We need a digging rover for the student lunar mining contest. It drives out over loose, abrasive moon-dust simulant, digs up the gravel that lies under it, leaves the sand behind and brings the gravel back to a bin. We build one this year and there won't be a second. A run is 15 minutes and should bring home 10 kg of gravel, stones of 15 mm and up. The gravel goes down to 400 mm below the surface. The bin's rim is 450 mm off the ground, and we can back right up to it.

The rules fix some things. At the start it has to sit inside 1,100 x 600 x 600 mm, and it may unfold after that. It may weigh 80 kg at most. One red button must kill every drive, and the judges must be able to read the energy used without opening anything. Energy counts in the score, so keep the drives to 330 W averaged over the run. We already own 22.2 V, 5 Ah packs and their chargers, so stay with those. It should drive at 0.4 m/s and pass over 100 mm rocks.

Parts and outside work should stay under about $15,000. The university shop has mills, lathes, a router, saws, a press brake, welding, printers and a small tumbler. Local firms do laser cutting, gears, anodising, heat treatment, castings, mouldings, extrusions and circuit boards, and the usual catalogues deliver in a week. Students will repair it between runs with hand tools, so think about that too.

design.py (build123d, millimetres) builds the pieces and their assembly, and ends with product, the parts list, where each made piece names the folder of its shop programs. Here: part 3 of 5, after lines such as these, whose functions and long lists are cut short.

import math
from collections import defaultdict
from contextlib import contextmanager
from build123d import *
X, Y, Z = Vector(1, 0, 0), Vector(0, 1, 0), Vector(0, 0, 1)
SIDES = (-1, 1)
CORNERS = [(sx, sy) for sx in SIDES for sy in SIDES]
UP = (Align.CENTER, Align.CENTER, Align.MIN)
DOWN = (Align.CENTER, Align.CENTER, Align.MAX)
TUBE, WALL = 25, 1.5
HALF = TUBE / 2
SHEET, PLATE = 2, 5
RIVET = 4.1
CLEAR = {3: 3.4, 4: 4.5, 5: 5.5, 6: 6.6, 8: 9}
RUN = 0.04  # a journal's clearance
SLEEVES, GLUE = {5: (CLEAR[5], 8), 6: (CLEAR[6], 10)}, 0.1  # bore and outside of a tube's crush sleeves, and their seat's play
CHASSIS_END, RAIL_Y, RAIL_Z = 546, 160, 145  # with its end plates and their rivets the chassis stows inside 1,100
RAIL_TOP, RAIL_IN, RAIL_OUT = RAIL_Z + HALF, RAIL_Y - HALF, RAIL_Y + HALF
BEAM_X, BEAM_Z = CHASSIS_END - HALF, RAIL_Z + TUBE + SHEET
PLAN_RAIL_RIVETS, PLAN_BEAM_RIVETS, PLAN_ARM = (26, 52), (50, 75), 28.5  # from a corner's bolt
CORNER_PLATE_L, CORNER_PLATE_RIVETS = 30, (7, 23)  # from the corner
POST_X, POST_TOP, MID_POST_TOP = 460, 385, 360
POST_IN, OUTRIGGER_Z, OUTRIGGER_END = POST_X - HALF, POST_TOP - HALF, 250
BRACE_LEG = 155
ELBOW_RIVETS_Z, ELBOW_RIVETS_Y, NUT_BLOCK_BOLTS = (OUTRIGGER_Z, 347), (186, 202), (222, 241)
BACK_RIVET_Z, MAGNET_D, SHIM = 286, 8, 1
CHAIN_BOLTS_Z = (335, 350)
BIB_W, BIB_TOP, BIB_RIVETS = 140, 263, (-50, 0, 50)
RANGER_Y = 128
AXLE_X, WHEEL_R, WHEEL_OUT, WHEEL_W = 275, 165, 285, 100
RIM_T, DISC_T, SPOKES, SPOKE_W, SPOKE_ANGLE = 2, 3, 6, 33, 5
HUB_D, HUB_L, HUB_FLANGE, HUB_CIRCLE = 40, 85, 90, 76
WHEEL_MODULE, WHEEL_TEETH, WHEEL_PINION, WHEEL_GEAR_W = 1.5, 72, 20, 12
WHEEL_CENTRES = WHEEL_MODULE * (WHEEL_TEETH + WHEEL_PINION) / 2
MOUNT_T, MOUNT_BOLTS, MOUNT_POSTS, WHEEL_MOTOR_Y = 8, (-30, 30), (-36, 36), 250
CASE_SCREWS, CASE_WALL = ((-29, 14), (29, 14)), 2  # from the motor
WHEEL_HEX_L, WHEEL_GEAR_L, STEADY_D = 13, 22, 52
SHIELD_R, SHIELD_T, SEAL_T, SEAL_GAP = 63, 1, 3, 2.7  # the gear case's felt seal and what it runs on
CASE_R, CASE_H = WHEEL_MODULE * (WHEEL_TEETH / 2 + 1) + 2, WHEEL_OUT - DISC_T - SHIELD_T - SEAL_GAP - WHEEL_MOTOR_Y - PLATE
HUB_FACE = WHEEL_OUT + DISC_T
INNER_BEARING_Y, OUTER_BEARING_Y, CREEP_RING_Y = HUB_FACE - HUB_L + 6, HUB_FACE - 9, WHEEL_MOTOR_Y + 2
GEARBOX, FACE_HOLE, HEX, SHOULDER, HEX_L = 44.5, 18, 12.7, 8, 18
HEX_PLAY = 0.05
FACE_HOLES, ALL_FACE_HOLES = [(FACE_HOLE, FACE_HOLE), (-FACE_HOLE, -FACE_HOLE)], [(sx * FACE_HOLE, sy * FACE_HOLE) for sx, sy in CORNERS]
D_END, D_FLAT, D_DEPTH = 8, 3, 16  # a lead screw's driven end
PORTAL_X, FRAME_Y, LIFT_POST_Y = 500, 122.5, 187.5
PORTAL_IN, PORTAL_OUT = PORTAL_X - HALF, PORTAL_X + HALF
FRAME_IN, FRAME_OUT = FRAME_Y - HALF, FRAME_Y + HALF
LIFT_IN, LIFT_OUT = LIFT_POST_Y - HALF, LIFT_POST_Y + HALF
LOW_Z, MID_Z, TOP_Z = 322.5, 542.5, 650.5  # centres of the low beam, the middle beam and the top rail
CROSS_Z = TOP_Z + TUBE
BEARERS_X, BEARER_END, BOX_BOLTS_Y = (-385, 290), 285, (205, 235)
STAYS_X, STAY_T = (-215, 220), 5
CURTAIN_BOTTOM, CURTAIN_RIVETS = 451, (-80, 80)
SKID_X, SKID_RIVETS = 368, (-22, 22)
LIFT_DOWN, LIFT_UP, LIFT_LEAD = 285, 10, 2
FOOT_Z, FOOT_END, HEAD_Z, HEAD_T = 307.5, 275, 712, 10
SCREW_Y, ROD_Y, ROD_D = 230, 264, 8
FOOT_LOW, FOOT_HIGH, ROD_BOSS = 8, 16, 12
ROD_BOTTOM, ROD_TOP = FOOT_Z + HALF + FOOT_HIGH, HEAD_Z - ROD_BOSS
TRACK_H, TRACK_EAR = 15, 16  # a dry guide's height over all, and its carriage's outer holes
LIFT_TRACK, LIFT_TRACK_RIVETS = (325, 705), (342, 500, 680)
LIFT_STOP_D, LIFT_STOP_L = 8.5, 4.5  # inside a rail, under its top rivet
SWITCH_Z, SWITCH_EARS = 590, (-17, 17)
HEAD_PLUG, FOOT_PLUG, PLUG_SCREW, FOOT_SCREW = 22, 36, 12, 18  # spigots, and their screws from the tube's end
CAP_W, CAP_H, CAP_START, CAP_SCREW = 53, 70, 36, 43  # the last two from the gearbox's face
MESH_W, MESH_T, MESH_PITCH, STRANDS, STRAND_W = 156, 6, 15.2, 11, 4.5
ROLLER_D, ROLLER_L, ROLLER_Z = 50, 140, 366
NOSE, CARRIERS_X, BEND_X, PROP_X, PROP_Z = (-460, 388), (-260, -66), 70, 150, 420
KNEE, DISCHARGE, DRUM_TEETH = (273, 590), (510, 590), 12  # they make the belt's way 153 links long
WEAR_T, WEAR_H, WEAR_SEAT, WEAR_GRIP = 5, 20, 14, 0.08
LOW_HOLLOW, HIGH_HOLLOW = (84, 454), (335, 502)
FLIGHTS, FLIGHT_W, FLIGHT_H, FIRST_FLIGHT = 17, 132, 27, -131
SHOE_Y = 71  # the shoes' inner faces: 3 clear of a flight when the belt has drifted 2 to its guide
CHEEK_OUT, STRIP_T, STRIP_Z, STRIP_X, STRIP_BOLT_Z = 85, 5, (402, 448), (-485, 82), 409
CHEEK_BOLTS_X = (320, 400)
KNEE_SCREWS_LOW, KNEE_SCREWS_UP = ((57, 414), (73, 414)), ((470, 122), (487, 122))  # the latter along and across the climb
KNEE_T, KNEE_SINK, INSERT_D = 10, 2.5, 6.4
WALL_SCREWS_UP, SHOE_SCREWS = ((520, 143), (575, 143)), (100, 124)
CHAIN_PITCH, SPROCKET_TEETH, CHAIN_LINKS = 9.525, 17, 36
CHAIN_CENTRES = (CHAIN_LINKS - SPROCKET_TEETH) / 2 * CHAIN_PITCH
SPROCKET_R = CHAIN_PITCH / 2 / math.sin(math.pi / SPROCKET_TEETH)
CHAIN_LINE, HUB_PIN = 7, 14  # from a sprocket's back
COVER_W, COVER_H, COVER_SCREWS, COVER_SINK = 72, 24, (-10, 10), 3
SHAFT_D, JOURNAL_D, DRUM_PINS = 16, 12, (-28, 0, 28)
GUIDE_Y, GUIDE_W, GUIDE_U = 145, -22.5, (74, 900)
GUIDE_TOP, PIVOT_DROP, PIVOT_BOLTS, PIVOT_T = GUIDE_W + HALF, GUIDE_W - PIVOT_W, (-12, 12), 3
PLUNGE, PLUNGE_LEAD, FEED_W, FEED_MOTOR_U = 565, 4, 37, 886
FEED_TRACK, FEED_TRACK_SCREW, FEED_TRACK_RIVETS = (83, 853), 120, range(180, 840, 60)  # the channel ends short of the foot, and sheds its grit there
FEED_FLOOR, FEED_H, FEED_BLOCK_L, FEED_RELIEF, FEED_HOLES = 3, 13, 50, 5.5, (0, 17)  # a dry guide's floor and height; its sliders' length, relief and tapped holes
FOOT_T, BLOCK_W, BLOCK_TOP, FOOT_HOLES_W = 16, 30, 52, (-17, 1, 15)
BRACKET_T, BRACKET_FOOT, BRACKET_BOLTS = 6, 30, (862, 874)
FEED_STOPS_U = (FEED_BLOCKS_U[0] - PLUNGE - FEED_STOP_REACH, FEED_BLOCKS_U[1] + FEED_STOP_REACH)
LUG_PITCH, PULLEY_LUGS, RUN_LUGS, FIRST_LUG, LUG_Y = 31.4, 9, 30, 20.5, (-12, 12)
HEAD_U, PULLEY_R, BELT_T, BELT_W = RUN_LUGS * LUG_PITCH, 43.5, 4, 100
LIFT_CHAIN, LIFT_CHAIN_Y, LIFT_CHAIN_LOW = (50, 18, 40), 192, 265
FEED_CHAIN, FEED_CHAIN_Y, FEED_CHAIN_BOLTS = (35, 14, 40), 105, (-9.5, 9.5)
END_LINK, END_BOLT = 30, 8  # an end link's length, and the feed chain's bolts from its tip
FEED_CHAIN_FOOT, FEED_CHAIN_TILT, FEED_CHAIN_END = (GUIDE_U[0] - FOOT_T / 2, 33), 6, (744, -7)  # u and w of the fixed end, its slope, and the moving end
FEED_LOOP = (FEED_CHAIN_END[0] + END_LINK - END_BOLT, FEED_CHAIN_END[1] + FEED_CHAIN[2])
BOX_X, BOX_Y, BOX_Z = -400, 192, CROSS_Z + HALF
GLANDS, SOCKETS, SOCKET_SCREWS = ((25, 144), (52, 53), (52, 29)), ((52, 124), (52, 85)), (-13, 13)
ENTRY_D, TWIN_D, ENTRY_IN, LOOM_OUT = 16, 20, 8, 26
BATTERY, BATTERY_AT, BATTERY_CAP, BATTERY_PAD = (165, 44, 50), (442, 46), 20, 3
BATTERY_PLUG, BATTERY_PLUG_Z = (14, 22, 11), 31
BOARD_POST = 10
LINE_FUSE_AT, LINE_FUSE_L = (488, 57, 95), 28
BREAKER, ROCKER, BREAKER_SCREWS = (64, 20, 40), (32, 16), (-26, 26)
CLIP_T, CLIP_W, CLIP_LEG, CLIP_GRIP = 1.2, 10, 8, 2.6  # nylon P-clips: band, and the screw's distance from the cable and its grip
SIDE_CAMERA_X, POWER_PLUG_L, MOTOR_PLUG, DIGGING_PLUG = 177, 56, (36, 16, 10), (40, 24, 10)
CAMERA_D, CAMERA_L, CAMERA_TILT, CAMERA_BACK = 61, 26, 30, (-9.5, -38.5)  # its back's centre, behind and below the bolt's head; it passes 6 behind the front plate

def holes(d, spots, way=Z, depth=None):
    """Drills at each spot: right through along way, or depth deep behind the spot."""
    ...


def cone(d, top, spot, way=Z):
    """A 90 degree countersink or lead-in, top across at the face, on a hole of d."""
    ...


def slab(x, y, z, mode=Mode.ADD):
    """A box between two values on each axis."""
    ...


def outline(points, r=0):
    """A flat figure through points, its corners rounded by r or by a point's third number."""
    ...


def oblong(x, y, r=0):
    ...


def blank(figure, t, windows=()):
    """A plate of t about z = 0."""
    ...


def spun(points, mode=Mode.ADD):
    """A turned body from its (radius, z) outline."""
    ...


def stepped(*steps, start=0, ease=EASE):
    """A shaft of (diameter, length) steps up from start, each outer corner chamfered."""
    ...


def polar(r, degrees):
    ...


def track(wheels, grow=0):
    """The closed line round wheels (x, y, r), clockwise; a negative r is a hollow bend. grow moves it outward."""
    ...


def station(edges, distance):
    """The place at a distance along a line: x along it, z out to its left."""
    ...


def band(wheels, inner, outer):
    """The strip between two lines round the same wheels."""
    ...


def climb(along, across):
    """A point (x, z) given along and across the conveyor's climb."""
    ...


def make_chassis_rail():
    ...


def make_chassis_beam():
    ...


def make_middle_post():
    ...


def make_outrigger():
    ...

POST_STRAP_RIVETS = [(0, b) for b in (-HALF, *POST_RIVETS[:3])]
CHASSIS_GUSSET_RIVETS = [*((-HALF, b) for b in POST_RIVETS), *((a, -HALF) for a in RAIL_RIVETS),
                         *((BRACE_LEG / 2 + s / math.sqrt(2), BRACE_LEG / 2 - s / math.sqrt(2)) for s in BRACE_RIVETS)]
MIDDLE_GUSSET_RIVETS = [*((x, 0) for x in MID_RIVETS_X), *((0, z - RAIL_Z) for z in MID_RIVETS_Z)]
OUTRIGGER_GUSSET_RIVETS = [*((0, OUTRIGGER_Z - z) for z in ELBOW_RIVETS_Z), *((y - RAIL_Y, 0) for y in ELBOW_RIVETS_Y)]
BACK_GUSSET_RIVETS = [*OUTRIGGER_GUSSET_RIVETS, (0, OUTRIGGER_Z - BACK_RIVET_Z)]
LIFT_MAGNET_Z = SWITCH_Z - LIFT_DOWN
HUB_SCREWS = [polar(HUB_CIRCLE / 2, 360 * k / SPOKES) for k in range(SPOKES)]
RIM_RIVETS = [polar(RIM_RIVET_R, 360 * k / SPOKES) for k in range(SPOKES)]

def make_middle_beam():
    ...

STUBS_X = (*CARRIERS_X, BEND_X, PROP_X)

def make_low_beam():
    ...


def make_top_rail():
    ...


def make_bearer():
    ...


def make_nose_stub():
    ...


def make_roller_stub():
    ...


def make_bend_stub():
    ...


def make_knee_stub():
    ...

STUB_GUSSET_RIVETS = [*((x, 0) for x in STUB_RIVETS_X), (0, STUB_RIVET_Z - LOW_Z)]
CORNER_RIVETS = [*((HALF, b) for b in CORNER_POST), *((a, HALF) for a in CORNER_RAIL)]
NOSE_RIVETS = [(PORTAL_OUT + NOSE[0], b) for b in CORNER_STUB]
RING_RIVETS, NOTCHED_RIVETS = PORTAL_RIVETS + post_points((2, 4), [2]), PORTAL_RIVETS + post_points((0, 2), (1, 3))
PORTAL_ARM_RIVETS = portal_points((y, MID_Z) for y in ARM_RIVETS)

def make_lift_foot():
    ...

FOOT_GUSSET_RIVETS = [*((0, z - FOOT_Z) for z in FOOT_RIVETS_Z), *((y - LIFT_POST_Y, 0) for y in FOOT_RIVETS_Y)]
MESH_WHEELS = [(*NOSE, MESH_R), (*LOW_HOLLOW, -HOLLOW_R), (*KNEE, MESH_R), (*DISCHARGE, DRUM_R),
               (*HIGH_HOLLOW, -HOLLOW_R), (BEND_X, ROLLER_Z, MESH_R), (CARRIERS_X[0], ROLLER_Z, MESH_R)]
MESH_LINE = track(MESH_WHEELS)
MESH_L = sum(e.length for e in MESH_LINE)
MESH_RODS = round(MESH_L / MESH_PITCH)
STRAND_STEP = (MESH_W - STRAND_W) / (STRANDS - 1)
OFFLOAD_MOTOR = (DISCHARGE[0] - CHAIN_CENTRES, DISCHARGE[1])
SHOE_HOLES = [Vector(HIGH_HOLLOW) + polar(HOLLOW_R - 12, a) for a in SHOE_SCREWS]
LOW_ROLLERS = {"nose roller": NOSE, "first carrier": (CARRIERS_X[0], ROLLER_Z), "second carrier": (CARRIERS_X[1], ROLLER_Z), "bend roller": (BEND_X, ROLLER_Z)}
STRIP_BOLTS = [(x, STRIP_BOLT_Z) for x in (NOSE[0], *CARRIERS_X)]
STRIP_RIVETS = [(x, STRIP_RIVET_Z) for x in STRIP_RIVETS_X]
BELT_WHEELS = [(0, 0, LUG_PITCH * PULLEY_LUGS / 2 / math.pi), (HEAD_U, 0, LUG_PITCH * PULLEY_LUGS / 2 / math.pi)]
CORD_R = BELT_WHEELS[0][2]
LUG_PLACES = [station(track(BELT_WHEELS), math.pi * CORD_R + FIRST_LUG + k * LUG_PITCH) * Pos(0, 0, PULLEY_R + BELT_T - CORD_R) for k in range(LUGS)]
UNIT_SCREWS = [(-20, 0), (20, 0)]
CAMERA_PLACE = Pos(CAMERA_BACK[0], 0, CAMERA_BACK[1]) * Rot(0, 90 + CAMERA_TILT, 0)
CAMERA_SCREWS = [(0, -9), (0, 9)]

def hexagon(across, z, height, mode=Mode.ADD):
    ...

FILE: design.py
def hollow_output(nose):
    """An output that takes a lead screw's flatted end."""
    with BuildPart() as piece:
        stepped((17, 22), *([(15, BRACKET_T), (20, nose - BRACKET_T)] if nose else []), start=-22, ease=0.2)
        with BuildSketch(Plane.XY.offset(nose)):
            Circle(D_END / 2)
            with Locations((D_FLAT + 2, 0)):
                Rectangle(4, D_END, mode=Mode.SUBTRACT)
        extrude(amount=-D_DEPTH - 1, mode=Mode.SUBTRACT)
        cone(2 * D_FLAT - 1, D_END + 1.5, (0, 0, nose))
    return piece.part


def lead_screw(d, lead, length, low, high, tapped=0):
    """The thread runs from z = 0 to length; low and high are the turned (diameter, length) steps beyond it; the low end is tapped M5 so deep."""
    points, z = [(0, -sum(l for _, l in low))], -sum(l for _, l in low)
    for step, l in low:
        points, z = points + [(step / 2, z), (step / 2, z + l)], z + l
    for k in range(int(length / lead)):  # the thread as rings
        points += [(d / 2, k * lead), (d / 2, (k + 0.4) * lead), ((d - lead) / 2, (k + 0.7) * lead)]
    points, z = points + [(d / 2, int(length / lead) * lead), (d / 2, length)], length
    for step, l in (*high, (D_END - 0.1, D_DEPTH - 1)):  # the flatted end slips through a bearing, and into the gearbox
        points, z = points + [(step / 2, z), (step / 2, z + l)], z + l
    z += 1
    with BuildPart() as piece:
        spun([*dict.fromkeys(points), (D_END / 2 - 1, z), (0, z)])
        slab((D_FLAT - 0.05, D_END), (-D_END, D_END), (z - D_DEPTH, z), Mode.SUBTRACT)
        holes(5, [(0, 0, points[0][1])] * bool(tapped), -Z, tapped)
    return piece.part


LIFT_SCREW_Z, FEED_SCREW_U, FEED_NOSE = FOOT_Z + HALF + FOOT_LOW + 1.3, GUIDE_U[0] + 3.5, 22
FEED_JOURNAL = FOOT_T + 2 * 1.5 + 0.2  # the end screw seats on the journal, and leaves the two bearings their play


def make_lift_screw():
    return lead_screw(10, LIFT_LEAD, HEAD_Z - LIFT_SCREW_Z, [(8 - RUN, 8)], [(8, 7.5), (D_END - 0.1, HEAD_T - 7.5)])


def make_feed_screw():
    return lead_screw(14, PLUNGE_LEAD, FEED_MOTOR_U - FEED_NOSE - FEED_SCREW_U - 1, [(8, FEED_JOURNAL), (11, 2)], [(D_END - 0.1, 1)], 13)


def lead_nut(d, body, length):
    with BuildPart() as piece:
        Cylinder(body / 2, length, align=DOWN)
        hexagon(body + 1, 0, 4)
        holes(d + 0.1, [(0, 0)])
    return piece.part


def make_lift_rail():
    """Aluminium channel of a dry-running guide, along x."""
    half = [(10, 0), (10, 9), (4.5, 9), (4.5, 7.5), (8, 7.5), (8, 4), (5, 4), (5, SHEET)]
    with BuildPart() as piece:
        extrude(both_halves(half), amount=LIFT_TRACK[1] - LIFT_TRACK[0])
        holes(RIVET, [(z - LIFT_TRACK[0], 0) for z in LIFT_TRACK_RIVETS])
    return piece.part


def make_lift_slider():
    half = [(7.9, 4.05), (7.9, 7.45), (4.4, 7.45), (4.4, 9.5), (23, 9.5), (23, TRACK_H)]
    with BuildPart() as piece:
        extrude(both_halves(half), amount=HALF, both=True)
        holes(5, [(0, 0, TRACK_H)], Z, 10)
        holes(4, [(x, s * (TRACK_EAR + 3), TRACK_H) for x in (-7, 7) for s in SIDES], Z, 5.5)
    return piece.part


def both_halves(half):
    """A section across x from its half on +y."""
    return Plane.YZ * outline(half + [(-y, z) for y, z in half[::-1]])


def make_feed_rail():
    """Aluminium channel of a dry-running guide, as wide as its tube. Its screws hold it while the rivets' holes are drilled through both."""
    station = lambda u: (u - FEED_TRACK[0], 0)
    with BuildPart() as piece:
        extrude(both_halves([(HALF, 0), (HALF, 9.5), (6.5, 9.5), (6.5, 7.5), (10.5, 7.5), (10.5, FEED_FLOOR)]), amount=FEED_TRACK[1] - FEED_TRACK[0])
        holes(RIVET, map(station, FEED_TRACK_RIVETS))
        holes(CLEAR[4], map(station, (FEED_TRACK_SCREW, FEED_STOPS_U[0])))
        with BuildSketch(), Locations(station(FEED_STOPS_U[1])):
            SlotOverall(7, CLEAR[4])  # the far screw finds its thread whatever the rail's length
        extrude(amount=FEED_FLOOR, mode=Mode.SUBTRACT)
    return piece.part


def make_feed_block():
    low = FEED_FLOOR + 0.05
    half = [(4.7, FEED_RELIEF), (4.7, low), (10.3, low), (10.3, 7.45), (6.2, 7.45), (6.2, 10), (HALF, 10), (HALF, FEED_H)]
    with BuildPart() as piece:
        extrude(both_halves(half), amount=FEED_BLOCK_L / 2, both=True)
        holes(4, [(x, 0) for x in FEED_HOLES])
    return piece.part


def sprocket(hexagonal):
    with BuildPart() as piece:
        with BuildSketch(Plane.XY.offset(CHAIN_LINE)):
            Circle(SPROCKET_R + 2)
            with PolarLocations(SPROCKET_R, SPROCKET_TEETH):
                Circle(3.45, mode=Mode.SUBTRACT)
        extrude(amount=2.6, both=True)
        Cylinder(15, HEX_L, align=UP)
        if hexagonal:
            hexagon(HEX + HEX_PLAY, 0, HEX_L, Mode.SUBTRACT)
            holes(4, [(0, 15, HUB_PIN)], Y, 10)
        else:
            holes(JOURNAL_D, [(0, 0)])
            holes(4, [(0, 0, HUB_PIN)], X)
    return piece.part


SPROCKET_WHEELS = [(0, 0, SPROCKET_R), (CHAIN_CENTRES, 0, SPROCKET_R)]


def chain_rollers(turn):
    """The rollers' centres, when the second sprocket has a seat at this angle."""
    line, wrap = track(SPROCKET_WHEELS), math.pi * SPROCKET_R
    stretch = wrap / (SPROCKET_TEETH / 2 * CHAIN_PITCH)
    first = (90 - turn) / 360 * SPROCKET_TEETH * CHAIN_PITCH + CHAIN_LINKS / 2 * CHAIN_PITCH
    found = []
    for k in range(CHAIN_LINKS):
        laps, rest = divmod(first + k * CHAIN_PITCH, CHAIN_LINKS / 2 * CHAIN_PITCH)
        on_arc = min(rest, wrap / stretch)
        found.append(station(line, laps * (wrap + CHAIN_CENTRES) + on_arc * stretch + rest - on_arc).position)
    return found


def roller_chain(turn):
    with BuildPart() as piece:
        for s in SIDES:  # the link plates as two bands
            extrude(Plane.XY.offset(s * 2.9) * band(SPROCKET_WHEELS, -4.1, 4.1), amount=2.8, dir=Z * s)
        with Locations(*chain_rollers(turn)):
            Cylinder(3.17, 5.8)
    return piece.part


def make_bucket_belt():
    with BuildPart() as piece:
        extrude(band(BELT_WHEELS, PULLEY_R - CORD_R, PULLEY_R + BELT_T - CORD_R), amount=BELT_W / 2, both=True)
        with Locations(*(place * Pos(0, y, -2) for place in LUG_PLACES for y in LUG_Y)):
            Cone(6.5, 8.5, 12, align=DOWN)
        with Locations(*(place * Pos(0, y, 1) for place in LUG_PLACES for y in LUG_Y)):
            Cylinder(2.5, 16, align=DOWN, mode=Mode.SUBTRACT)
        with Locations(LUG_PLACES[3] * Pos(LUG_PITCH / 2, 0)):
            Box(0.8, BELT_W + 2, 2, mode=Mode.SUBTRACT)  # seam of the splice
    return piece.part


MESH_START = MESH_LINE[0].length + FIRST_FLIGHT - NOSE[0]  # a cross rod lies under the first flight


def make_mesh_belt():
    with BuildPart() as strand:
        extrude(band(MESH_WHEELS, -MESH_T / 2, MESH_T / 2), amount=STRAND_W / 2, both=True)
    with BuildPart() as piece:
        with Locations(*((0, 0, (k - STRANDS // 2) * STRAND_STEP) for k in range(STRANDS))):
            add(strand.part)
        with Locations(*(station(MESH_LINE, MESH_START + k * MESH_L / MESH_RODS) for k in range(MESH_RODS))):
            Box(5, MESH_W - STRAND_W, MESH_T - 1.5)
    return piece.part


def make_flight():
    with BuildPart() as piece:
        slab((-1, 1), (-FLIGHT_W / 2, FLIGHT_W / 2), (0, FLIGHT_H))
        for k in range(-8, 9):  # comb foot
            extrude(Plane.XZ.offset(8 * k) * outline([(-1, 0), (1, 0), (6, 2), (1, 12), (-1, 12), (-6, 2)]), amount=2, both=True)
    return piece.part


def cable_chain(size, line, ends):
    """Two side bands and their cross bars along a line in the xy plane; ends are the screw holes (d, along, across) of the two solid end links."""
    width, height, _ = size
    edges, length = line.order_edges(), line.length
    count = round(length / 22)
    with BuildPart() as piece:
        with BuildSketch():
            trace(line, line_width=height)
        extrude(amount=width / 2, both=True)
        Box(4000, 4000, width - 6, mode=Mode.SUBTRACT)
        with Locations(*(station(edges, (k + 0.5) * length / count) * Pos(0, 0, s * (height / 2 - 1.5)) for k in range(2, count - 2) for s in SIDES)):
            Box(10, width - 3, 2)
        with Locations(*(station(edges, k * length / count) * Pos(0, s * width / 2) for k in range(2, count - 1) for s in SIDES)):
            Box(1.5, 2, height + 2, mode=Mode.SUBTRACT)  # joints of the links
        for end, way, floor, screws in ends:
            place = station(edges, abs(end * length - 1e-6)) * Rot(0, 0, 90 - 90 * way)
            with Locations(place * Pos(END_LINK / 2, 0, floor * (height / 2 - 1.5))):
                Box(END_LINK, width - 3, 3)
            with Locations(*(place * Pos(along, across, floor * height / 2) for _, along, across in screws)):
                Cylinder(screws[0][0] / 2, 8, mode=Mode.SUBTRACT)
    return piece.part


def make_lift_chain():
    """Drawn in y and z of the robot, from its end on the middle post."""
    r, first = LIFT_CHAIN[2], CHAIN_BOLTS_Z[1] + 8
    low, top = LIFT_CHAIN_LOW + r - first, BOX_Z - 2 - first
    with BuildLine() as line:
        Line((0, 0), (0, low))
        ThreePointArc((0, low), (r, low - r), (2 * r, low))
        Line((2 * r, low), (2 * r, top))
    screws = [(CLEAR[5], first - z, 0) for z in CHAIN_BOLTS_Z]
    return cable_chain(LIFT_CHAIN, line.wire(), [(0, 1, -1, screws), (1, -1, 1, screws)])


def make_feed_chain():
    """Drawn in u and w of the ladder, from its end at the guide's foot. It bends one way only: the fixed leg rises over the standoffs, and the
    moving leg, two radii under the loop's top, runs beneath them. The loop follows the ladder at half its speed."""
    r, centre = FEED_CHAIN[2], Vector(FEED_LOOP) - Vector(FEED_CHAIN_FOOT)
    knee = polar(END_LINK, FEED_CHAIN_TILT)
    reach = centre - knee
    top = centre + polar(r, 90 + math.degrees(math.atan2(reach.Y, reach.X) + math.asin(r / reach.length)))
    with BuildLine() as line:
        FilletPolyline(polar(-END_BOLT, FEED_CHAIN_TILT), knee, top, radius=200)
        ThreePointArc(top, centre + X * r, centre - Y * r)
        Line(centre - Y * r, centre - Y * r - X * END_LINK)
    screws = [(CLEAR[4], END_BOLT, y) for y in FEED_CHAIN_BOLTS]
    return cable_chain(FEED_CHAIN, line.wire(), [(0, 1, -1, screws), (1, -1, -1, screws)])


def unit(size, r=2, tapped=UNIT_SCREWS, d=4):
    """A bought box that stands on z = 0 and is screwed from below."""
    with BuildPart() as piece:
        extrude(oblong((-size[0] / 2, size[0] / 2), (-size[1] / 2, size[1] / 2), r), amount=size[2])
        holes(d, [(*p, 0) for p in tapped], -Z, 8)
    return piece.part


def make_breaker():
    """Its body stands behind the panel on z = 0, and its sealed rocker passes through."""
    x, y = ROCKER[0] / 2, ROCKER[1] / 2
    with BuildPart() as piece:
        add(unit(BREAKER, tapped=[(a, 0) for a in BREAKER_SCREWS], d=3))
        extrude(oblong((-x, x), (-y, y), 1), amount=3, dir=-Z)
        extrude(Plane.XZ * outline([(2 - x, -3), (x - 2, -3), (x - 2, -9), (0, -5), (2 - x, -5)]), amount=y - 2, both=True)
    return piece.part


def plug_tongue(half, mode):
    slab((BATTERY[0] / 2 - 9, BATTERY[0] / 2), (-half, half), (BATTERY_PLUG_Z - 4, BATTERY_PLUG_Z + 4), mode)


def make_battery():
    with BuildPart() as piece:
        add(unit(BATTERY, tapped=[]))
        plug_tongue(9, Mode.SUBTRACT)
    return piece.part


def make_battery_plug():
    length, width, height = BATTERY_PLUG
    with BuildPart() as piece:
        slab((BATTERY[0] / 2, BATTERY[0] / 2 + length), (-width / 2, width / 2), (BATTERY_PLUG_Z - height / 2, BATTERY_PLUG_Z + height / 2))
        plug_tongue(9.02, Mode.ADD)
    return piece.part


def make_fuse_block():
    with BuildPart() as piece:
        add(unit((130, 62, 20)))
        with Locations((0, 0, 20)), GridLocations(16, 32, 7, 2):
            Box(6, 19, 9, align=UP)  # blade fuses
    return piece.part


def make_line_fuse():
    with BuildPart() as piece:
        blank(oblong((-LINE_FUSE_L / 2, LINE_FUSE_L / 2), (-6, 6), 2), 16)
    return piece.part


def make_contactor():
    with BuildPart() as piece:
        stepped((62, 6), (54, 46), ease=1)
        with Locations((-13, 0, 52), (13, 0, 52)):
            Cylinder(4, 12, align=UP)
        holes(4, [(*p, 0) for p in UNIT_SCREWS], -Z, 8)
    return piece.part


def make_meter():
    with BuildPart() as piece:
        add(unit((84, 40, 13), tapped=[(-18, 0), (18, 0)], d=3))
        slab((-36, 36), (-10, 10), (11, 13), Mode.SUBTRACT)
    return piece.part


def make_meter_display():
    with BuildPart() as piece:
        slab((-36, 36), (-10, 10), (11, 13.5))
    return piece.part


def make_stop_head():
    with BuildPart() as piece:
        spun([(0, 17), (17, 17), (28, 37), (28, 42, 2), (0, 46)])
    return piece.part


def make_stop_body():
    with BuildPart() as piece:
        stepped((22, 14), (34, 17), start=-14)
    return piece.part


def make_stop_contacts():
    with BuildPart() as piece:
        slab((-19, 19), (-15, 15), (-47, -SHEET))
        holes(22, [(0, 0, -SHEET)], Z, 13)
    return piece.part


def gland(d=ENTRY_D, bore=10.5, lanes=(0,)):
    with BuildPart() as piece:
        stepped((d, ENTRY_IN), (d - 1, 6), (d + 3, 11), (d - 1, 4), start=-ENTRY_IN)
        hexagon(d + 4, 0, 4)
        holes(bore, [(0, y) for y in lanes])
    return piece.part


def gland_nut(d=ENTRY_D):
    with BuildPart() as piece:
        hexagon(d + 4, 0, 3)
        holes(d, [(0, 0)])
    return piece.part


def make_loom_socket():
    with BuildPart() as piece:
        stepped((ENTRY_D, ENTRY_IN + 1), (14, 9), start=-ENTRY_IN)
        hexagon(ENTRY_D + 4, 0, 3)
        holes(10, [(0, 0, 10)], Z, 7)
    return piece.part


def loom_plug(length):
    """Screws onto a loom socket; a short one is a dust cap."""
    with BuildPart() as piece:
        stepped((18, 10), *[(14, length - 10)] * (length > 10), start=LOOM_OUT - 22)
        holes(14, [(0, 0, LOOM_OUT - 22)], -Z, 6)
    return piece.part


def inline_plug(size):
    """A mated plug and socket along x."""
    length, width, height = size
    with BuildPart() as piece:
        blank(oblong((-length / 2, length / 2), (-width / 2, width / 2), 1.5), height)
        for s in SIDES:
            slab((-0.5, 0.5), (-width, width), (s * (height / 2 - 0.6), s * height), Mode.SUBTRACT)
    return piece.part


def make_socket():
    with BuildPart() as piece:
        slab((-11.8, 11.8), (-7.8, 7.8), (-14, 12))
        extrude(oblong((-14, 14), (-18, 18), 2), amount=2)
        holes(CLEAR[3], [(0, y) for y in SOCKET_SCREWS])
        slab((-10, 10), (-6, 6), (2, 12), Mode.SUBTRACT)
    return piece.part


def make_plug():
    with BuildPart() as piece:
        slab((-11.8, 11.8), (-7.8, 7.8), (12, 32))
        slab((-10.02, 10.02), (-6.02, 6.02), (2, 12))
    return piece.part


def make_power_plug():
    """A mated pair of two-pole battery connectors along x."""
    with BuildPart() as piece:
        blank(oblong((-POWER_PLUG_L / 2, POWER_PLUG_L / 2), (-18, 18), 2), 16)
        for s in SIDES:
            slab((-1, 1), (-19, 19), (s * 7, s * 9), Mode.SUBTRACT)
            slab((s * 14, s * 22), (-1.5, 1.5), (-9, 9), Mode.SUBTRACT)
    return piece.part


def cable_clip(d):
    """A nylon P-clip, shut: the cable runs along y over x = 0, the screw stands toward +x."""
    r, bend, end = (d + CLIP_T) / 2, 1 + CLIP_T / 2, d / 2 + CLIP_LEG + CLIP_W / 2
    middle, upper = r + CLIP_T / 2, CLIP_GRIP - CLIP_T / 2
    fall = math.degrees(math.asin((middle - upper - bend) / (r + bend)))
    knee = polar(r + bend, fall).X
    with BuildPart() as piece:
        with BuildLine(Plane.XZ) as path:
            Line((end, CLIP_T / 2), (0, CLIP_T / 2))
            CenterArc((0, middle), r, -90, -270 - fall)
            CenterArc((knee, upper + bend), bend, 180 - fall, 90 + fall)
            Line((knee, upper), (end, upper))
        with BuildSketch(Plane((end, 0, CLIP_T / 2), x_dir=Y, z_dir=-X)):
            Rectangle(CLIP_W, CLIP_T)
        sweep(path=path.line)
        holes(4.4, [(d / 2 + CLIP_LEG, 0)])
    return piece.part


def make_cable_tie():
    """Drawn tight on a 6 mm lead along z."""
    with BuildPart() as piece:
        Cylinder(4, 2.5)
        slab((2, 6.5), (-6, -2), (-2.3, 2.3))  # head
        slab((3, 4), (-14, 0), (-1.25, 1.25))  # tail
        holes(5.6, [(0, 0)])
    return piece.part


def make_board_standoff():
    with BuildPart() as piece:
        hexagon(5.5, 0, BOARD_POST)
        holes(3, [(0, 0)])
    return piece.part


def make_camera():
    with BuildPart() as piece:
        spun([(0, 0), (CAMERA_D / 2 - 3, 0), (CAMERA_D / 2, 3), (CAMERA_D / 2, CAMERA_L - 3), (CAMERA_D / 2 - 2, CAMERA_L), (CAMERA_D / 2 - 4, CAMERA_L - 1), (0, CAMERA_L - 1)])
        holes(3, [(*p, 0) for p in CAMERA_SCREWS], -Z, 6)
    return piece.part


def make_home_switch():
    with BuildPart() as piece:
        slab((-11, 11), (-11, 15), (0, 8))
        extrude(oblong((-23, 23), (-6, 6), 3), amount=SHEET)
        holes(3.8, [(x, 0) for x in SWITCH_EARS])
    return piece.part


def make_range_sensor():
    with BuildPart() as piece:
        extrude(Plane.YZ * outline([(-16, 0), (16, 0), (16, 26), (-4, 26), (-16, 15)], 1), amount=10, both=True)
        holes(4, [(0, 0, 0)], -Z, 8)
    return piece.part


# Putting it together: each copy's place, body and joins, in the order of assembly

places, bodies, joins, order = defaultdict(list), defaultdict(list, chassis=[]), [], []
joints, couples, loops, drives, tyres, stops = [], [], [], [], [], []
now = {"body": "chassis", "steps": order, "base": Location()}


def spot(origin, x, z):
    return Plane(Vector(origin), x_dir=x, z_dir=z).location


def flat(origin, x=X, y=Z):
    return spot(origin, x, x.cross(y))


def facing(origin, out):
    return spot(origin, X if abs(out.Z) > 0.99 else Z.cross(out), out)


def world(point):
    return tuple((now["base"] * Pos(Vector(point))).position)


@contextmanager
def working(**state):
    before = dict(now)
    now.update(state)
    yield
    now.update(before)


def copy(piece, place, body=None):
    places[piece].append(now["base"] * place)
    bodies[body or now["body"]].append(name := f"{piece}-{len(places[piece])}")
    return name


def step(names, way, travel):
    """way is a direction, or a list of moves from the place outward."""
    turned = lambda v: [round(c, 5) for c in Vector(world(v)) - Vector(world((0, 0, 0)))]
    now["steps"].append({"put": list(names), **({"path": [turned(v) for v in way]} if isinstance(way, list) else {"from": turned(way), "travel": travel})})
    return names


def fit(piece, place, way=None, travel=40, body=None, **joined):
    """One copy, which comes from way (its own z if not given); joined names what it is pressed, glued or welded to."""
    name = copy(piece, place, body)
    joins.extend([name, other, kind] for kind, others in joined.items() for other in ([others] if isinstance(others, str) else others))
    return step([name], way or Plane(place).z_dir, travel)[0]


def fit_all(piece, spots, out, travel=30, body=None):
    """Fasteners that go in side by side."""
    return step([copy(piece, facing(s, out), body) for s in spots], out, travel)


@contextmanager
def group(name, way, travel):
    with working(steps=[]):
        yield
        steps = now["steps"]
    now["steps"].append({"group": name, "steps": steps})
    step(["@" + name], way, travel)


def fit_tube(piece, shape, place, way=None):
    """A tube that screws pass right through; its crush sleeves are glued into their seats beforehand."""
    seats = [(2 * e.radius - GLUE, e.arc_center) for e in shape.edges().filter_by(GeomType.CIRCLE)]
    with group(f"{piece.lower()} {len(places[piece]) + 1}", way or Plane(place).z_dir, 40):
        name = fit(piece, place)
        for out in (-Y, -Z):
            sleeves = [copy(f"Crush sleeve M{size}", place * facing(at, -out))
                       for size, (_, outside) in SLEEVES.items() for d, at in seats if math.isclose(d, outside) and math.isclose(at.dot(out), HALF)]
            if sleeves:
                joins.extend([s, name, "glue"] for s in step(sleeves, Plane(place * facing((0, 0, 0), out)).z_dir, 30))  # retaining compound


def screws(size, spots, out, kind="Screw", body=None):
    return fit_all(f"{kind} {size}", spots, out, int(size.split("x")[1]) + 12, body)


def bolts(size, spots, out, grip, kind="Screw", room=18, onward=None):
    """Screws and lock nuts; room is the nuts' way in, onward the further moves of both out of a tight place."""
    for piece, offset, way, travel in ((f"{kind} {size}", 0, out, max(int(size.split("x")[1]) + 5, room)), ("Lock nut " + size[:2], grip, -out, room)):
        names = [copy(piece, facing(Vector(s) - out * offset, way)) for s in spots]
        step(names, [way * travel, *onward] if onward else way, travel)


def end_screw(washer, size, at, out, body=None, lock="thread lock"):
    fit(washer, facing(at, out), travel=10, body=body)
    fit_all(f"Screw {size}, {lock}", [Vector(at) + out * WASHERS[washer][2]], out, int(size.split("x")[1]) + 12, body)


def riveted(piece, origin, x, y, out, points, rivet="Rivet"):
    """A 2 mm plate on a face, and its rivets."""
    name = fit(piece, flat(Vector(origin) + out * SHEET / 2, x, y), out, 20)
    fit_all(rivet, [Vector(origin) + x * a + y * b + out * SHEET for a, b in points], out, 15)
    return name


def home_switch(place):
    fit("Home switch", place)
    fit_all("Tapping screw", [(place * Pos(a, 0, SHEET)).position for a in SWITCH_EARS], Plane(place).z_dir, 18)


def bearing(name, place, way, housing, turns, stands=None, travel=15):
    """The outer ring goes with the housing's body, the inner with turns."""
    rings = [copy(name + " outer ring", place, stands), copy(name + " inner ring", place, turns)]
    joins.append([rings[0], housing, "press"])
    return step(rings, way, travel)[1]


def motor(name, place, thick, body, turn=0, pattern=FACE_HOLES):
    """A gearmotor behind a plate of that thickness; its output turns with body."""
    out = Plane(place).z_dir
    parts = step([copy(name, place), copy(name + " output", place * Rot(0, 0, turn), body)], -out, 45)
    screws(f"M5x{16 if thick < 8 else 20}", [(place * Pos(*p, thick)).position for p in pattern], out)
    return parts


def hinge(name, on, at, axis=Y, **more):
    joints.append({"name": name, "type": "hinge", "on": on, "moves": name, "at": world(at), "axis": tuple(Vector(world(axis)) - Vector(world((0, 0, 0)))), **more})


def pinion_on(piece, place, body, width):
    name = fit(piece, place * Pos(0, 0, SHOULDER), travel=25, body=body)
    end_screw("Washer M6", "M6x16", (place * Pos(0, 0, SHOULDER + width)).position, Plane(place).z_dir, body)
    return name


def corner_name(sx, sy):
    return f"{'front' if sx < 0 else 'rear'} {side_name(sy)}"


def side_name(sy):
    return "near" if sy < 0 else "far"


def build_chassis():
    for sx in SIDES:
        with group(f"chassis end {sx + 2}", Z, 40):
            fit_tube("Chassis beam", make_chassis_beam(), spot((sx * BEAM_X, -RAIL_OUT, BEAM_Z), Y, Z))
            for sy in SIDES:
                riveted("Plan gusset", (sx * BEAM_X, sy * RAIL_Y, BEAM_Z - HALF), X * -sx, Y * -sy, -Z, [(0, b) for b in PLAN_BEAM_RIVETS])
        for sy in SIDES * (sx < 0):
            fit_tube("Chassis rail", make_chassis_rail(), spot((-CHASSIS_END, sy * RAIL_Y, RAIL_Z), X, Z), -Z)
    bolts("M6x60", [(sx * BEAM_X, sy * RAIL_Y, BEAM_Z + HALF) for sx, sy in CORNERS], Z, 2 * TUBE + SHEET)
    fit_all("Rivet", [(sx * (BEAM_X - a), sy * RAIL_Y, RAIL_TOP + SHEET) for sx, sy in CORNERS for a in PLAN_RAIL_RIVETS], Z, 15)
    for sx, sy in CORNERS:
        inward, out, rivets = X * -sx, Y * sy, [(a, 0) for a in CORNER_PLATE_RIVETS]
        riveted("Corner plate", (sx * CHASSIS_END, sy * RAIL_OUT, RAIL_Z), inward, Z, out, rivets)
        riveted("Corner plate", (sx * CHASSIS_END, sy * RAIL_OUT, BEAM_Z), -out, -Z, -inward, rivets)
        post = fit("Chassis post", spot((sx * POST_X, sy * RAIL_Y, RAIL_TOP), Z, X), Z)
        fit("Brace", spot((sx * (POST_IN - BRACE_LEG / 2), sy * RAIL_Y, RAIL_TOP + BRACE_LEG / 2), inward - Z, inward + Z))
        riveted("Chassis gusset", (sx * POST_IN, sy * RAIL_IN, RAIL_TOP), inward, Z, -out, CHASSIS_GUSSET_RIVETS)
        riveted("Post strap", (sx * POST_X, sy * RAIL_OUT, RAIL_TOP), inward, Z, out, POST_STRAP_RIVETS)
        fit_tube("Outrigger", make_outrigger(), spot((sx * POST_X, sy * RAIL_OUT, OUTRIGGER_Z), out, Z), out)
        riveted("Outrigger gusset", (sx * POST_IN, sy * RAIL_Y, OUTRIGGER_Z), out, -Z, inward, OUTRIGGER_GUSSET_RIVETS)
        riveted("Back gusset", (sx * (POST_X + HALF), sy * RAIL_Y, OUTRIGGER_Z), out, -Z, -inward, BACK_GUSSET_RIVETS)
        fit("Magnet", facing((sx * (POST_X + HALF), sy * RAIL_Y, LIFT_MAGNET_Z), -inward), travel=15, glue=post)  # epoxy
    for sy in SIDES:
        fit_tube("Middle post", make_middle_post(), spot((0, sy * RAIL_Y, RAIL_TOP), Z, X), Z)
        riveted("Middle gusset", (0, sy * RAIL_OUT, RAIL_Z), X, Z, Y * sy, MIDDLE_GUSSET_RIVETS)
        fit("Range sensor", spot((-BEAM_X, sy * RANGER_Y, BEAM_Z + HALF), X, Z))
        screws("M4x30", [(-BEAM_X, sy * RANGER_Y, BEAM_Z - HALF)], -Z)
    riveted("Front plate", (-CHASSIS_END, 0, BEAM_Z), Y, Z, -X, [(y, 0) for y in BIB_RIVETS])


def build_wheel(sx, sy):
    name, out = corner_name(sx, sy) + " wheel", Y * sy
    at = lambda y, x=0, z=0: Vector(sx * AXLE_X + x, sy * y, WHEEL_R + z)
    with group(name + " mount", out, 40):
        fit("Wheel mount", facing(at(RAIL_OUT + MOUNT_T / 2), out))
        fit("Wheel axle", facing(at(RAIL_OUT + MOUNT_T), out))
        fit("Axle screw, thread lock", facing(at(RAIL_OUT), -out))
    for x in MOUNT_BOLTS:
        gusset = SHEET * (x * sx > 0)
        bolts("M6x45", [at(RAIL_IN - gusset, x, RAIL_Z - WHEEL_R)], -out, TUBE + MOUNT_T + gusset)
    face, turn = facing(at(WHEEL_MOTOR_Y, 0, WHEEL_CENTRES), out), 180 / WHEEL_PINION
    posts = lambda y: [at(y, x, WHEEL_CENTRES) for x in MOUNT_POSTS]
    disc = spot(at(WHEEL_OUT), X.rotate(Axis.Y, -SPOKE_ANGLE), out)
    with group(name + " motor", out, 130):
        plate = fit("Wheel motor plate", face * Pos(0, 0, PLATE / 2))
        steady = bearing("Steady bearing", facing(at(WHEEL_MOTOR_Y - 1.5), out), -out, plate, name)
        by = motor("Wheel gearmotor", face, PLATE, name + " pinion", turn)
        small = pinion_on("Wheel pinion", face * Rot(0, 0, turn), name + " pinion", WHEEL_HEX_L)
        case = fit("Gear case", face * Pos(0, -WHEEL_CENTRES, PLATE))
        fit("Gear seal", face * Pos(0, -WHEEL_CENTRES, PLATE + CASE_H), travel=10, glue=case)
        fit_all("Tapping screw", [(face * Pos(*p)).position for p in CASE_SCREWS], -out, 18)
        fit_all("Wheel motor post", posts(WHEEL_MOTOR_Y), -out)
        fit_all("Screw M6x16, thread lock", posts(WHEEL_MOTOR_Y + PLATE), out)
    for foot in posts(RAIL_OUT):  # drawn tight once the hub has centred the plate
        end_screw("Washer M6", "M6x20", foot, -out)
    with working(body=name), group(name, out, 130):
        rim = fit("Wheel rim", disc)
        lugs = step([copy("Rim lug", disc * Rot(0, 0, 360 * k / SPOKES) * Pos(0, 0, -DISC_T - SHEET / 2)) for k in range(SPOKES)], out, 20)
        joins.extend([lug, rim, "weld"] for lug in lugs)
        fit("Wheel disc", disc * Pos(0, 0, -DISC_T / 2), weld=rim)  # TIG, stitched
        fit_all("Wheel rivet", [(disc * Pos(p)).position for p in RIM_RIVETS], out, 15)
        tread = [disc * Rot(0, 0, 360 * k / SPOKES) * Pos(WHEEL_R, 0, -WHEEL_W / 2) * Rot(90, 0, 0) for k in range(SPOKES)]
        cleats = [fit("Cleat", place, Plane(place).x_dir, 15, weld=rim) for place in tread]
        hub = fit("Wheel hub", disc * Pos(0, 0, DISC_T), travel=100)
        fit("Gear shield", disc * Pos(0, 0, -DISC_T - SHIELD_T / 2), -out, 90)
        large = fit("Wheel gear", disc * Pos(0, 0, -DISC_T - SHIELD_T - WHEEL_GEAR_L), -out, 110)
        screws("M5x16", [(disc * Pos(p + Z * DISC_T)).position for p in HUB_SCREWS], out)
        bearing("Wheel bearing", facing(at(INNER_BEARING_Y), out), -out, hub, "chassis")
        fit("Felt ring", facing(at(HUB_FACE - HUB_L), out), -out, 15, glue=hub)
        fit("Bearing spacer", facing(at(INNER_BEARING_Y + 9), out), travel=80, body="chassis")
        bearing("Wheel bearing", facing(at(OUTER_BEARING_Y), out), out, hub, "chassis")
        fit("Hub O-ring", facing(at(CREEP_RING_Y), out), -out, 60, press=steady)
    end_screw("Washer M6", "M6x16", at(HUB_FACE), out)
    hinge(name, "chassis", at(WHEEL_OUT - WHEEL_W / 2))
    hinge(name + " pinion", "chassis", at(WHEEL_MOTOR_Y, 0, WHEEL_CENTRES))
    couples.append({"follows": name + " pinion", "drive": name, "ratio": -WHEEL_TEETH / WHEEL_PINION, "between": [small, large]})
    drives.append({"joint": name, "by": by, "rated": 28, "peak": 60, "speed": 168})
    tyres.append([name, rim, *cleats])

def build_portal(sx):
    x, end = sx * PORTAL_X, X * sx
    fit("Top beam", spot((x, -LIFT_IN, CROSS_Z), Y, Z))
    for sy in SIDES:
        fit("Inner post", spot((x, sy * FRAME_Y, LOW_Z - HALF), Z, X), -Z)
        if sx < 0 and sy < 0:
            fit_tube("Middle beam", make_middle_beam(), spot((x, -FRAME_IN, MID_Z), Y, Z), Y)
    for sy in SIDES:
        out, middle = Y * sy, sy * (FRAME_OUT + LIFT_IN) / 2
        fit("Tie", spot((x, sy * FRAME_OUT, MID_Z), out, Z), out)
        with group(corner_name(sx, sy) + " lift post", out, 40):
            fit("Lift post", spot((x, sy * LIFT_POST_Y, FOOT_Z - HALF), Z, X))
            home_switch(spot((x, sy * LIFT_IN, SWITCH_Z), Z * sx * sy, -out))
        if sx < 0:
            riveted("Front portal gusset", (-PORTAL_OUT, middle, MID_Z), out, Z, end, RING_RIVETS + PORTAL_ARM_RIVETS)
        else:
            riveted("Tail portal gusset", (PORTAL_OUT, middle, MID_Z), out, Z, end, RING_RIVETS)
        riveted("Rear portal gusset", (sx * PORTAL_IN, middle, MID_Z), out, Z, -end, NOTCHED_RIVETS)
        fit_tube("Lift foot", make_lift_foot(), spot((x, sy * LIFT_OUT, FOOT_Z), out, Z), out)
        riveted("Foot gusset", (sx * PORTAL_OUT, sy * LIFT_POST_Y, FOOT_Z), out, Z, end, FOOT_GUSSET_RIVETS)
        step([copy("Lift rail", spot((x, sy * LIFT_OUT, LIFT_TRACK[0]), Z, out)), copy("Lift slider", spot((x, sy * LIFT_OUT, OUTRIGGER_Z), Z, out), "chassis")], out, 30)
        *lower, top = (Vector(x, sy * (LIFT_OUT + SHEET), z) for z in LIFT_TRACK_RIVETS)
        fit_all("Rivet", lower, out, 20)
        fit("Lift stop", facing(top, out), travel=20)
        fit("Stop rivet", facing(top + out * LIFT_STOP_L, out), travel=20)


def build_frame():
    stubs = [("Roller stub", make_roller_stub())] * 2 + [("Bend stub", make_bend_stub()), ("Knee stub", make_knee_stub())]
    with group("front portal", -X, 40):
        build_portal(-1)
    for sy in SIDES:
        fit_tube("Low beam", make_low_beam(), spot((-PORTAL_IN, sy * FRAME_Y, LOW_Z), X, Z), X)
        fit_tube("Top rail", make_top_rail(), spot((-PORTAL_IN, sy * FRAME_Y, TOP_Z), X, Z), X)
    with group("rear portal", X, 60):
        build_portal(1)
    for sx, sy in CORNERS:
        out = Y * sy
        if sx < 0:
            fit_tube("Nose stub", make_nose_stub(), spot((NOSE[0], sy * FRAME_Y, LOW_Z + HALF), Z, X), out)
        riveted("Corner gusset", (sx * PORTAL_OUT, sy * FRAME_OUT, LOW_Z - HALF), X * -sx, Z, out, CORNER_RIVETS + NOSE_RIVETS * (sx < 0))
        riveted("Corner gusset", (sx * PORTAL_OUT, sy * FRAME_OUT, TOP_Z + HALF), X * -sx, -Z, out, CORNER_RIVETS)
    for sy in SIDES:
        for (piece, shape), x in zip(stubs, STUBS_X):
            fit_tube(piece, shape, spot((x, sy * FRAME_Y, LOW_Z + HALF), Z, X), Z)
            riveted("Stub gusset", (x, sy * FRAME_OUT, LOW_Z), X, Z, Y * sy, STUB_GUSSET_RIVETS)
        fit("Skid", spot((SKID_X, sy * FRAME_Y, LOW_Z - HALF), X, -Z))
        fit_all("Long rivet", [(SKID_X + x, sy * FRAME_Y, LOW_Z - HALF - STRIP_T - SHEET + WALL) for x in SKID_RIVETS], -Z, 25)


def build_bearers():
    for x in BEARERS_X:
        fit_tube("Bearer", make_bearer(), spot((x, -BEARER_END, CROSS_Z), Y, Z))
        for sy in SIDES:
            bolts("M5x60", [(x, sy * FRAME_Y, BOX_Z)], Z, 2 * TUBE)


def idle_roller(name, x, z):
    with working(body=name), group(name, Z, 70):
        roller = fit("Roller", facing((x, 0, z), Y))
        for sy in SIDES:
            fit("Bush 10", facing((x, sy * ROLLER_L / 2, z), Y * sy), travel=15, press=roller)
    hinge(name, "frame", (x, 0, z))
    return name, roller


def head_drum(name, drum, shaft, pin, place):
    """A belt's driving drum, pinned to its shaft."""
    with working(body=name):
        parts = fit(drum, place), fit(shaft, place, travel=170)
        for z in DRUM_PINS:
            fit(pin, place * Pos(0, 0, z) * Rot(0, 90, 0), travel=80, press=parts)
    return parts


def chain_drive(name, head, inside, turn, shaft, on):
    """Sprockets, chain and cover outside the near plate, whose inner face lies inside from the middle."""
    face = flat(Vector(head) - X * CHAIN_CENTRES - Y * inside)
    small = fit("Motor sprocket", face * Rot(0, 0, motor_turn(turn)) * Pos(0, 0, SHOULDER), travel=25, body=name + " motor")
    fit("Set screw", face * Rot(0, 0, motor_turn(turn)) * Pos(0, HEX / 2 + 8, SHOULDER + HUB_PIN) * Rot(-90, 0, 0), travel=12, body=name + " motor")
    hub = face * Pos(CHAIN_CENTRES, 0, SHOULDER) * Rot(0, 0, turn)
    large = fit("Head sprocket", hub, travel=25, body=name)
    fit("Hub pin", hub * Pos(0, 0, HUB_PIN) * Rot(0, 90, 0), travel=35, body=name, press=(large, shaft))
    chain = copy(name.split()[0].capitalize() + " chain", face * Pos(0, 0, SHOULDER + CHAIN_LINE))
    now["steps"].append({"put": [chain], "in_place": "opened"})
    cover("Drive cover" if on == "ladder" else "Offload cover", head, inside, -1)
    hinge(name, on, head)
    hinge(name + " motor", on, face.position)
    couples.append({"follows": name + " motor", "drive": name, "between": [small, large], "belt": chain})


def cover(piece, head, inside, sy):
    middle = Vector(head) - X * CHAIN_CENTRES / 2 + Y * sy * (inside + PLATE)
    fit(piece, spot(middle, X, Y * sy))
    screws("M4x25", [middle + Y * sy * (COVER_H - COVER_SINK) + Z * w for w in COVER_SCREWS], Y * sy)


def motor_turn(turn):
    roller = min(chain_rollers(turn), key=lambda p: p.X)
    return math.degrees(math.atan2(roller.Y, roller.X)) % (360 / SPROCKET_TEETH)


ROD_PLACES = [station(MESH_LINE, MESH_START + k * MESH_L / MESH_RODS) for k in range(MESH_RODS)]
LAST_ROD = max((p.position for p in ROD_PLACES), key=lambda p: p.X) - Vector(DISCHARGE)
DISCHARGE_TURN = math.degrees(math.atan2(LAST_ROD.Y, LAST_ROD.X))
HEAD_TURN = 90 - math.degrees(FIRST_LUG / CORD_R) - 360 / PULLEY_LUGS


def build_conveyor():
    at = lambda p, y: Vector(p[0], y, p[1])
    inside, rollers = CHEEK_OUT - PLATE, []
    with group("conveyor head", X, 450):
        drum, shaft = head_drum("offload belt", "Discharge roller", "Discharge shaft", "Hub pin", flat(at(DISCHARGE, 0)) * Rot(0, 0, DISCHARGE_TURN))
        for sy in SIDES:
            out = Y * sy
            with group(side_name(sy) + " cheek", out, 130):
                cheek = fit("Cheek", flat(at(DISCHARGE, sy * (inside + PLATE / 2))))
                joins.append([bearing("Flanged bearing", facing(at(DISCHARGE, sy * (inside - 1.5)), out), -out, cheek, "offload belt"), shaft, "press"])
                fit("Return shoe", flat(at(HIGH_HOLLOW, sy * (inside + SHOE_Y) / 2)), -out)
                fit_all("Tapping screw", [at(tuple(p), sy * CHEEK_OUT) for p in SHOE_HOLES], out, 18)
                if sy < 0:
                    by = motor("Offload gearmotor", flat(at(OFFLOAD_MOTOR, -inside)), PLATE, "offload belt motor", motor_turn(DISCHARGE_TURN))
                else:
                    fit("Grommet", facing(at(OFFLOAD_MOTOR, CHEEK_OUT), out), travel=12)
        with group("knee roller on its pins", Z, 120):
            rollers.append(idle_roller("knee roller", *KNEE))
            for sy in SIDES:
                fit("Knee pin", facing(at(KNEE, sy * inside), Y * -sy), Y * sy, 20)
        for sy in SIDES:
            end_screw("Small washer M5", "M5x16", at(KNEE, sy * CHEEK_OUT), Y * sy)
        chain_drive("offload belt", at(DISCHARGE, 0), inside, DISCHARGE_TURN, shaft, "frame")
    for sy in SIDES:
        step([copy("Cheek spacer", facing((x, sy * CHEEK_OUT, TOP_Z), Y * sy)) for x in CHEEK_BOLTS_X], Z, 60)
        screws("M5x55", [(x, sy * FRAME_OUT, TOP_Z) for x in CHEEK_BOLTS_X], Y * sy)
    with group("conveyor bed", Z, 80):
        rollers += [idle_roller(name, *centre) for name, centre in LOW_ROLLERS.items()]
        for sy in SIDES:
            with group(side_name(sy) + " wear strip", Y * sy, 25):
                strip = fit("Wear strip", flat(at(NOSE, sy * (ROLLER_L / 2 + 1.5 + WEAR_T / 2))))
                for centre in LOW_ROLLERS.values():
                    fit("Roller pin", facing(at(centre, sy * FRAME_IN), Y * -sy), Y * sy, 25, press=strip)
    for x, z in LOW_ROLLERS.values():
        for sy in SIDES:
            end_screw("Penny washer M5", "M5x40", (x, sy * (FRAME_OUT + SHEET * (x != NOSE[0])), z), Y * sy)
    mesh = copy("Mesh belt", flat((0, 0, 0)))
    flights = [copy("Flight", flat((0, 0, 0)) * place * Pos(0, 0, MESH_T / 2)) for place in ROD_PLACES[::MESH_RODS // FLIGHTS]]
    now["steps"].append({"put": [mesh, *flights], "in_place": "opened"})  # closed by one of its hinge rods
    couples.extend({"follows": name, "drive": "offload belt", "between": [roller, drum], "belt": mesh} for name, roller in rollers)
    drives.append({"joint": "offload belt", "by": by, "rated": 8, "peak": 18, "speed": 1050})  # at 0.5 m/s the load clears the chassis, and a bin's rim behind it
    for sy in SIDES:
        out = Y * sy
        with group(side_name(sy) + " hopper side", [out * 14.5, Z * 320], 0):
            fit("Side strip", flat(at(LOW_HOLLOW, sy * (CHEEK_OUT - STRIP_T / 2))))
            knee = fit(side_name(sy).capitalize() + " knee", flat(at(LOW_HOLLOW, sy * CHEEK_OUT)), out)
            fit("Insert", facing((PROP_X, sy * (CHEEK_OUT + KNEE_T), PROP_Z), -out), out, 15, press=knee)  # melted in with an iron, not pressed
            screws("M4x12", [at(p, sy * (CHEEK_OUT + KNEE_T - KNEE_SINK)) for p in KNEE_SCREWS_LOW], out)
            fit(side_name(sy).capitalize() + " hopper wall", flat(at(LOW_HOLLOW, sy * (CHEEK_OUT + SHEET / 2))), out)
            fit_all("Long rivet", [at(p, sy * (CHEEK_OUT + SHEET)) for p in STRIP_RIVETS], out, 15)
        screws("M4x12", [at(climb(*p), sy * (CHEEK_OUT + KNEE_T - KNEE_SINK)) for p in KNEE_SCREWS_UP], out)
        screws("M4x8", [at(climb(*p), sy * (CHEEK_OUT + SHEET)) for p in WALL_SCREWS_UP], out)
        first, *skirted = (copy("Cheek spacer", facing(at(p, sy * CHEEK_OUT), out)) for p in STRIP_BOLTS)
        step([first, copy("Knee spacer", facing((PROP_X, sy * (CHEEK_OUT + KNEE_T), PROP_Z), out))], X, 40)
        step(skirted, [-X * 22, out * 70], 0)
        screws("M5x55", [at(p, sy * FRAME_OUT) for p in STRIP_BOLTS], out)
        screws("M5x50", [(PROP_X, sy * FRAME_OUT, PROP_Z)], out)
        bolts("M5x35", [(PROP_X, sy * (FRAME_OUT + SHEET), ROLLER_Z)], out, TUBE + SHEET)
        for x in STAYS_X:
            fit("Stay", spot((x, sy * (FRAME_OUT + STAY_T / 2), LOW_Z), Z, out))
            bolts("M5x40", [(x, sy * (FRAME_OUT + STAY_T), z) for z in (LOW_Z, TOP_Z) if (x, sy, z) != (STAYS_X[0], 1, TOP_Z)], out, TUBE + STAY_T)
    fit("Hopper front", flat((-PORTAL_IN + SHEET / 2, 0, MID_Z), Y, Z), Z, 100)
    fit_all("Rivet", [(-PORTAL_IN + SHEET, y, MID_Z) for y in CURTAIN_RIVETS], X, 15)


def build_camera(name, bolt, out, grip, size, kind="Screw"):
    mount = spot(bolt, out, Z)
    with group(name, out, 70):
        fit("Camera mount", mount)
        fit("Depth camera", mount * CAMERA_PLACE)
        screws("M3x8", [(mount * CAMERA_PLACE * Pos(*p, -4)).position for p in CAMERA_SCREWS], -Plane(mount * CAMERA_PLACE).z_dir)
    bolts(size, [Vector(bolt) + out * 6], out, grip + 6, kind)


def build_lift(sx, sy):
    name, out, inward = corner_name(sx, sy) + " lift screw", Y * sy, X * -sx
    at = lambda z, y=SCREW_Y, x=PORTAL_X: Vector(sx * x, sy * y, z)
    with working(body="chassis"):
        with group(name + " block", out, 80):
            block = fit("Lift nut block", flat(at(OUTRIGGER_Z), out, -inward))
            fit("Bush 8", facing(at(POST_TOP, ROD_Y), Z), travel=15, press=block)
        screws("M4x10", [at(OUTRIGGER_Z + z, LIFT_OUT + TRACK_H + 6, PORTAL_X + TRACK_EAR + 3) for z in (-7, 7)], out, "Cap screw")
        fit("Lift shim", flat(at(OUTRIGGER_Z, x=POST_X + HALF + SHIM / 2), out), Z)
        screws("M5x40", [at(OUTRIGGER_Z, y, POST_IN - SHEET) for y in NUT_BLOCK_BOLTS], inward)
    with group(name + " foot", out, 70):
        foot = fit("Lift foot block", spot(at(FOOT_Z + HALF), out, Z))
        fit("Short bush 8", facing(at(FOOT_Z + HALF + FOOT_LOW), Z), travel=15, press=foot)
    screw, lead = step([copy("Lift screw", spot(at(LIFT_SCREW_Z), inward, Z), name), copy("Lift nut", facing(at(POST_TOP), Z), "chassis")], Z, 90)
    outer, inner = step([copy("Screw bearing outer ring", facing(at(HEAD_Z), Z)), copy("Screw bearing inner ring", facing(at(HEAD_Z), Z), name)], Z, 35)
    joins.append([inner, screw, "press"])  # by its inner ring, while that lies open
    fit("Lift rod", facing(at(ROD_BOTTOM, ROD_Y), Z), travel=70)
    screws("M5x50", [at(FOOT_Z - HALF, ROD_Y)], -Z)
    fit("Lift head block", spot(at(HEAD_Z + HEAD_T), out, Z), travel=55, glue=outer)  # retaining compound
    screws("M5x16", [at(HEAD_Z - PLUG_SCREW, LIFT_POST_Y, PORTAL_OUT)], -inward)
    screws("M5x30", [at(HEAD_Z + HEAD_T, ROD_Y)], Z)
    by = motor("Lift gearmotor", spot(at(HEAD_Z + HEAD_T), inward, -Z), HEAD_T, name)
    fit("Motor cap", spot(at(HEAD_Z + HEAD_T + CAP_START), inward, Z), travel=70)
    screws("M3x10", [at(HEAD_Z + HEAD_T + CAP_SCREW, SCREW_Y + y, PORTAL_X + CAP_W / 2) for y in (-12, 12)], -inward)
    hinge(name, "frame", at(HEAD_Z), Z)
    couples.append({"follows": name, "drive": "lift", "ratio": 360 / LIFT_LEAD, "between": [screw, lead], "unit": True})
    drives.append({"joint": "lift", "by": by, "rated": 500, "peak": 800, "speed": 15})  # each of the four screws, which share 570 N and lock themselves; a gearbox's 0.95 N m would give 900 N


def pivot_plates(at, y, sy, toward, heads=1):
    """Two plates astride a tube whose middle lies at y; the pin's hole is at at, the tube toward from it. The bolts' heads lie outside (1) or inside (-1)."""
    for s in SIDES:
        fit("Pivot plate", flat(at + Y * sy * (y + s * (HALF + PIVOT_T / 2)), X, toward), Y * sy * s, 15)
    bolts("M5x40", [at + toward * PIVOT_DROP + X * x + Y * sy * (y + heads * (HALF + PIVOT_T)) for x in PIVOT_BOLTS], Y * sy * heads, TUBE + 2 * PIVOT_T)
    fit("Pivot spacer", facing(at + Y * sy * (y - HALF), Y * sy), -toward, 25)


def pin_through(piece, at, y, sy):
    fit(piece, facing(at + Y * sy * (y - HALF - PIVOT_T), Y * sy), Y * -sy, 80)
    end_screw("Washer M6", "M6x16", at + Y * sy * (y + HALF + PIVOT_T), Y * sy)
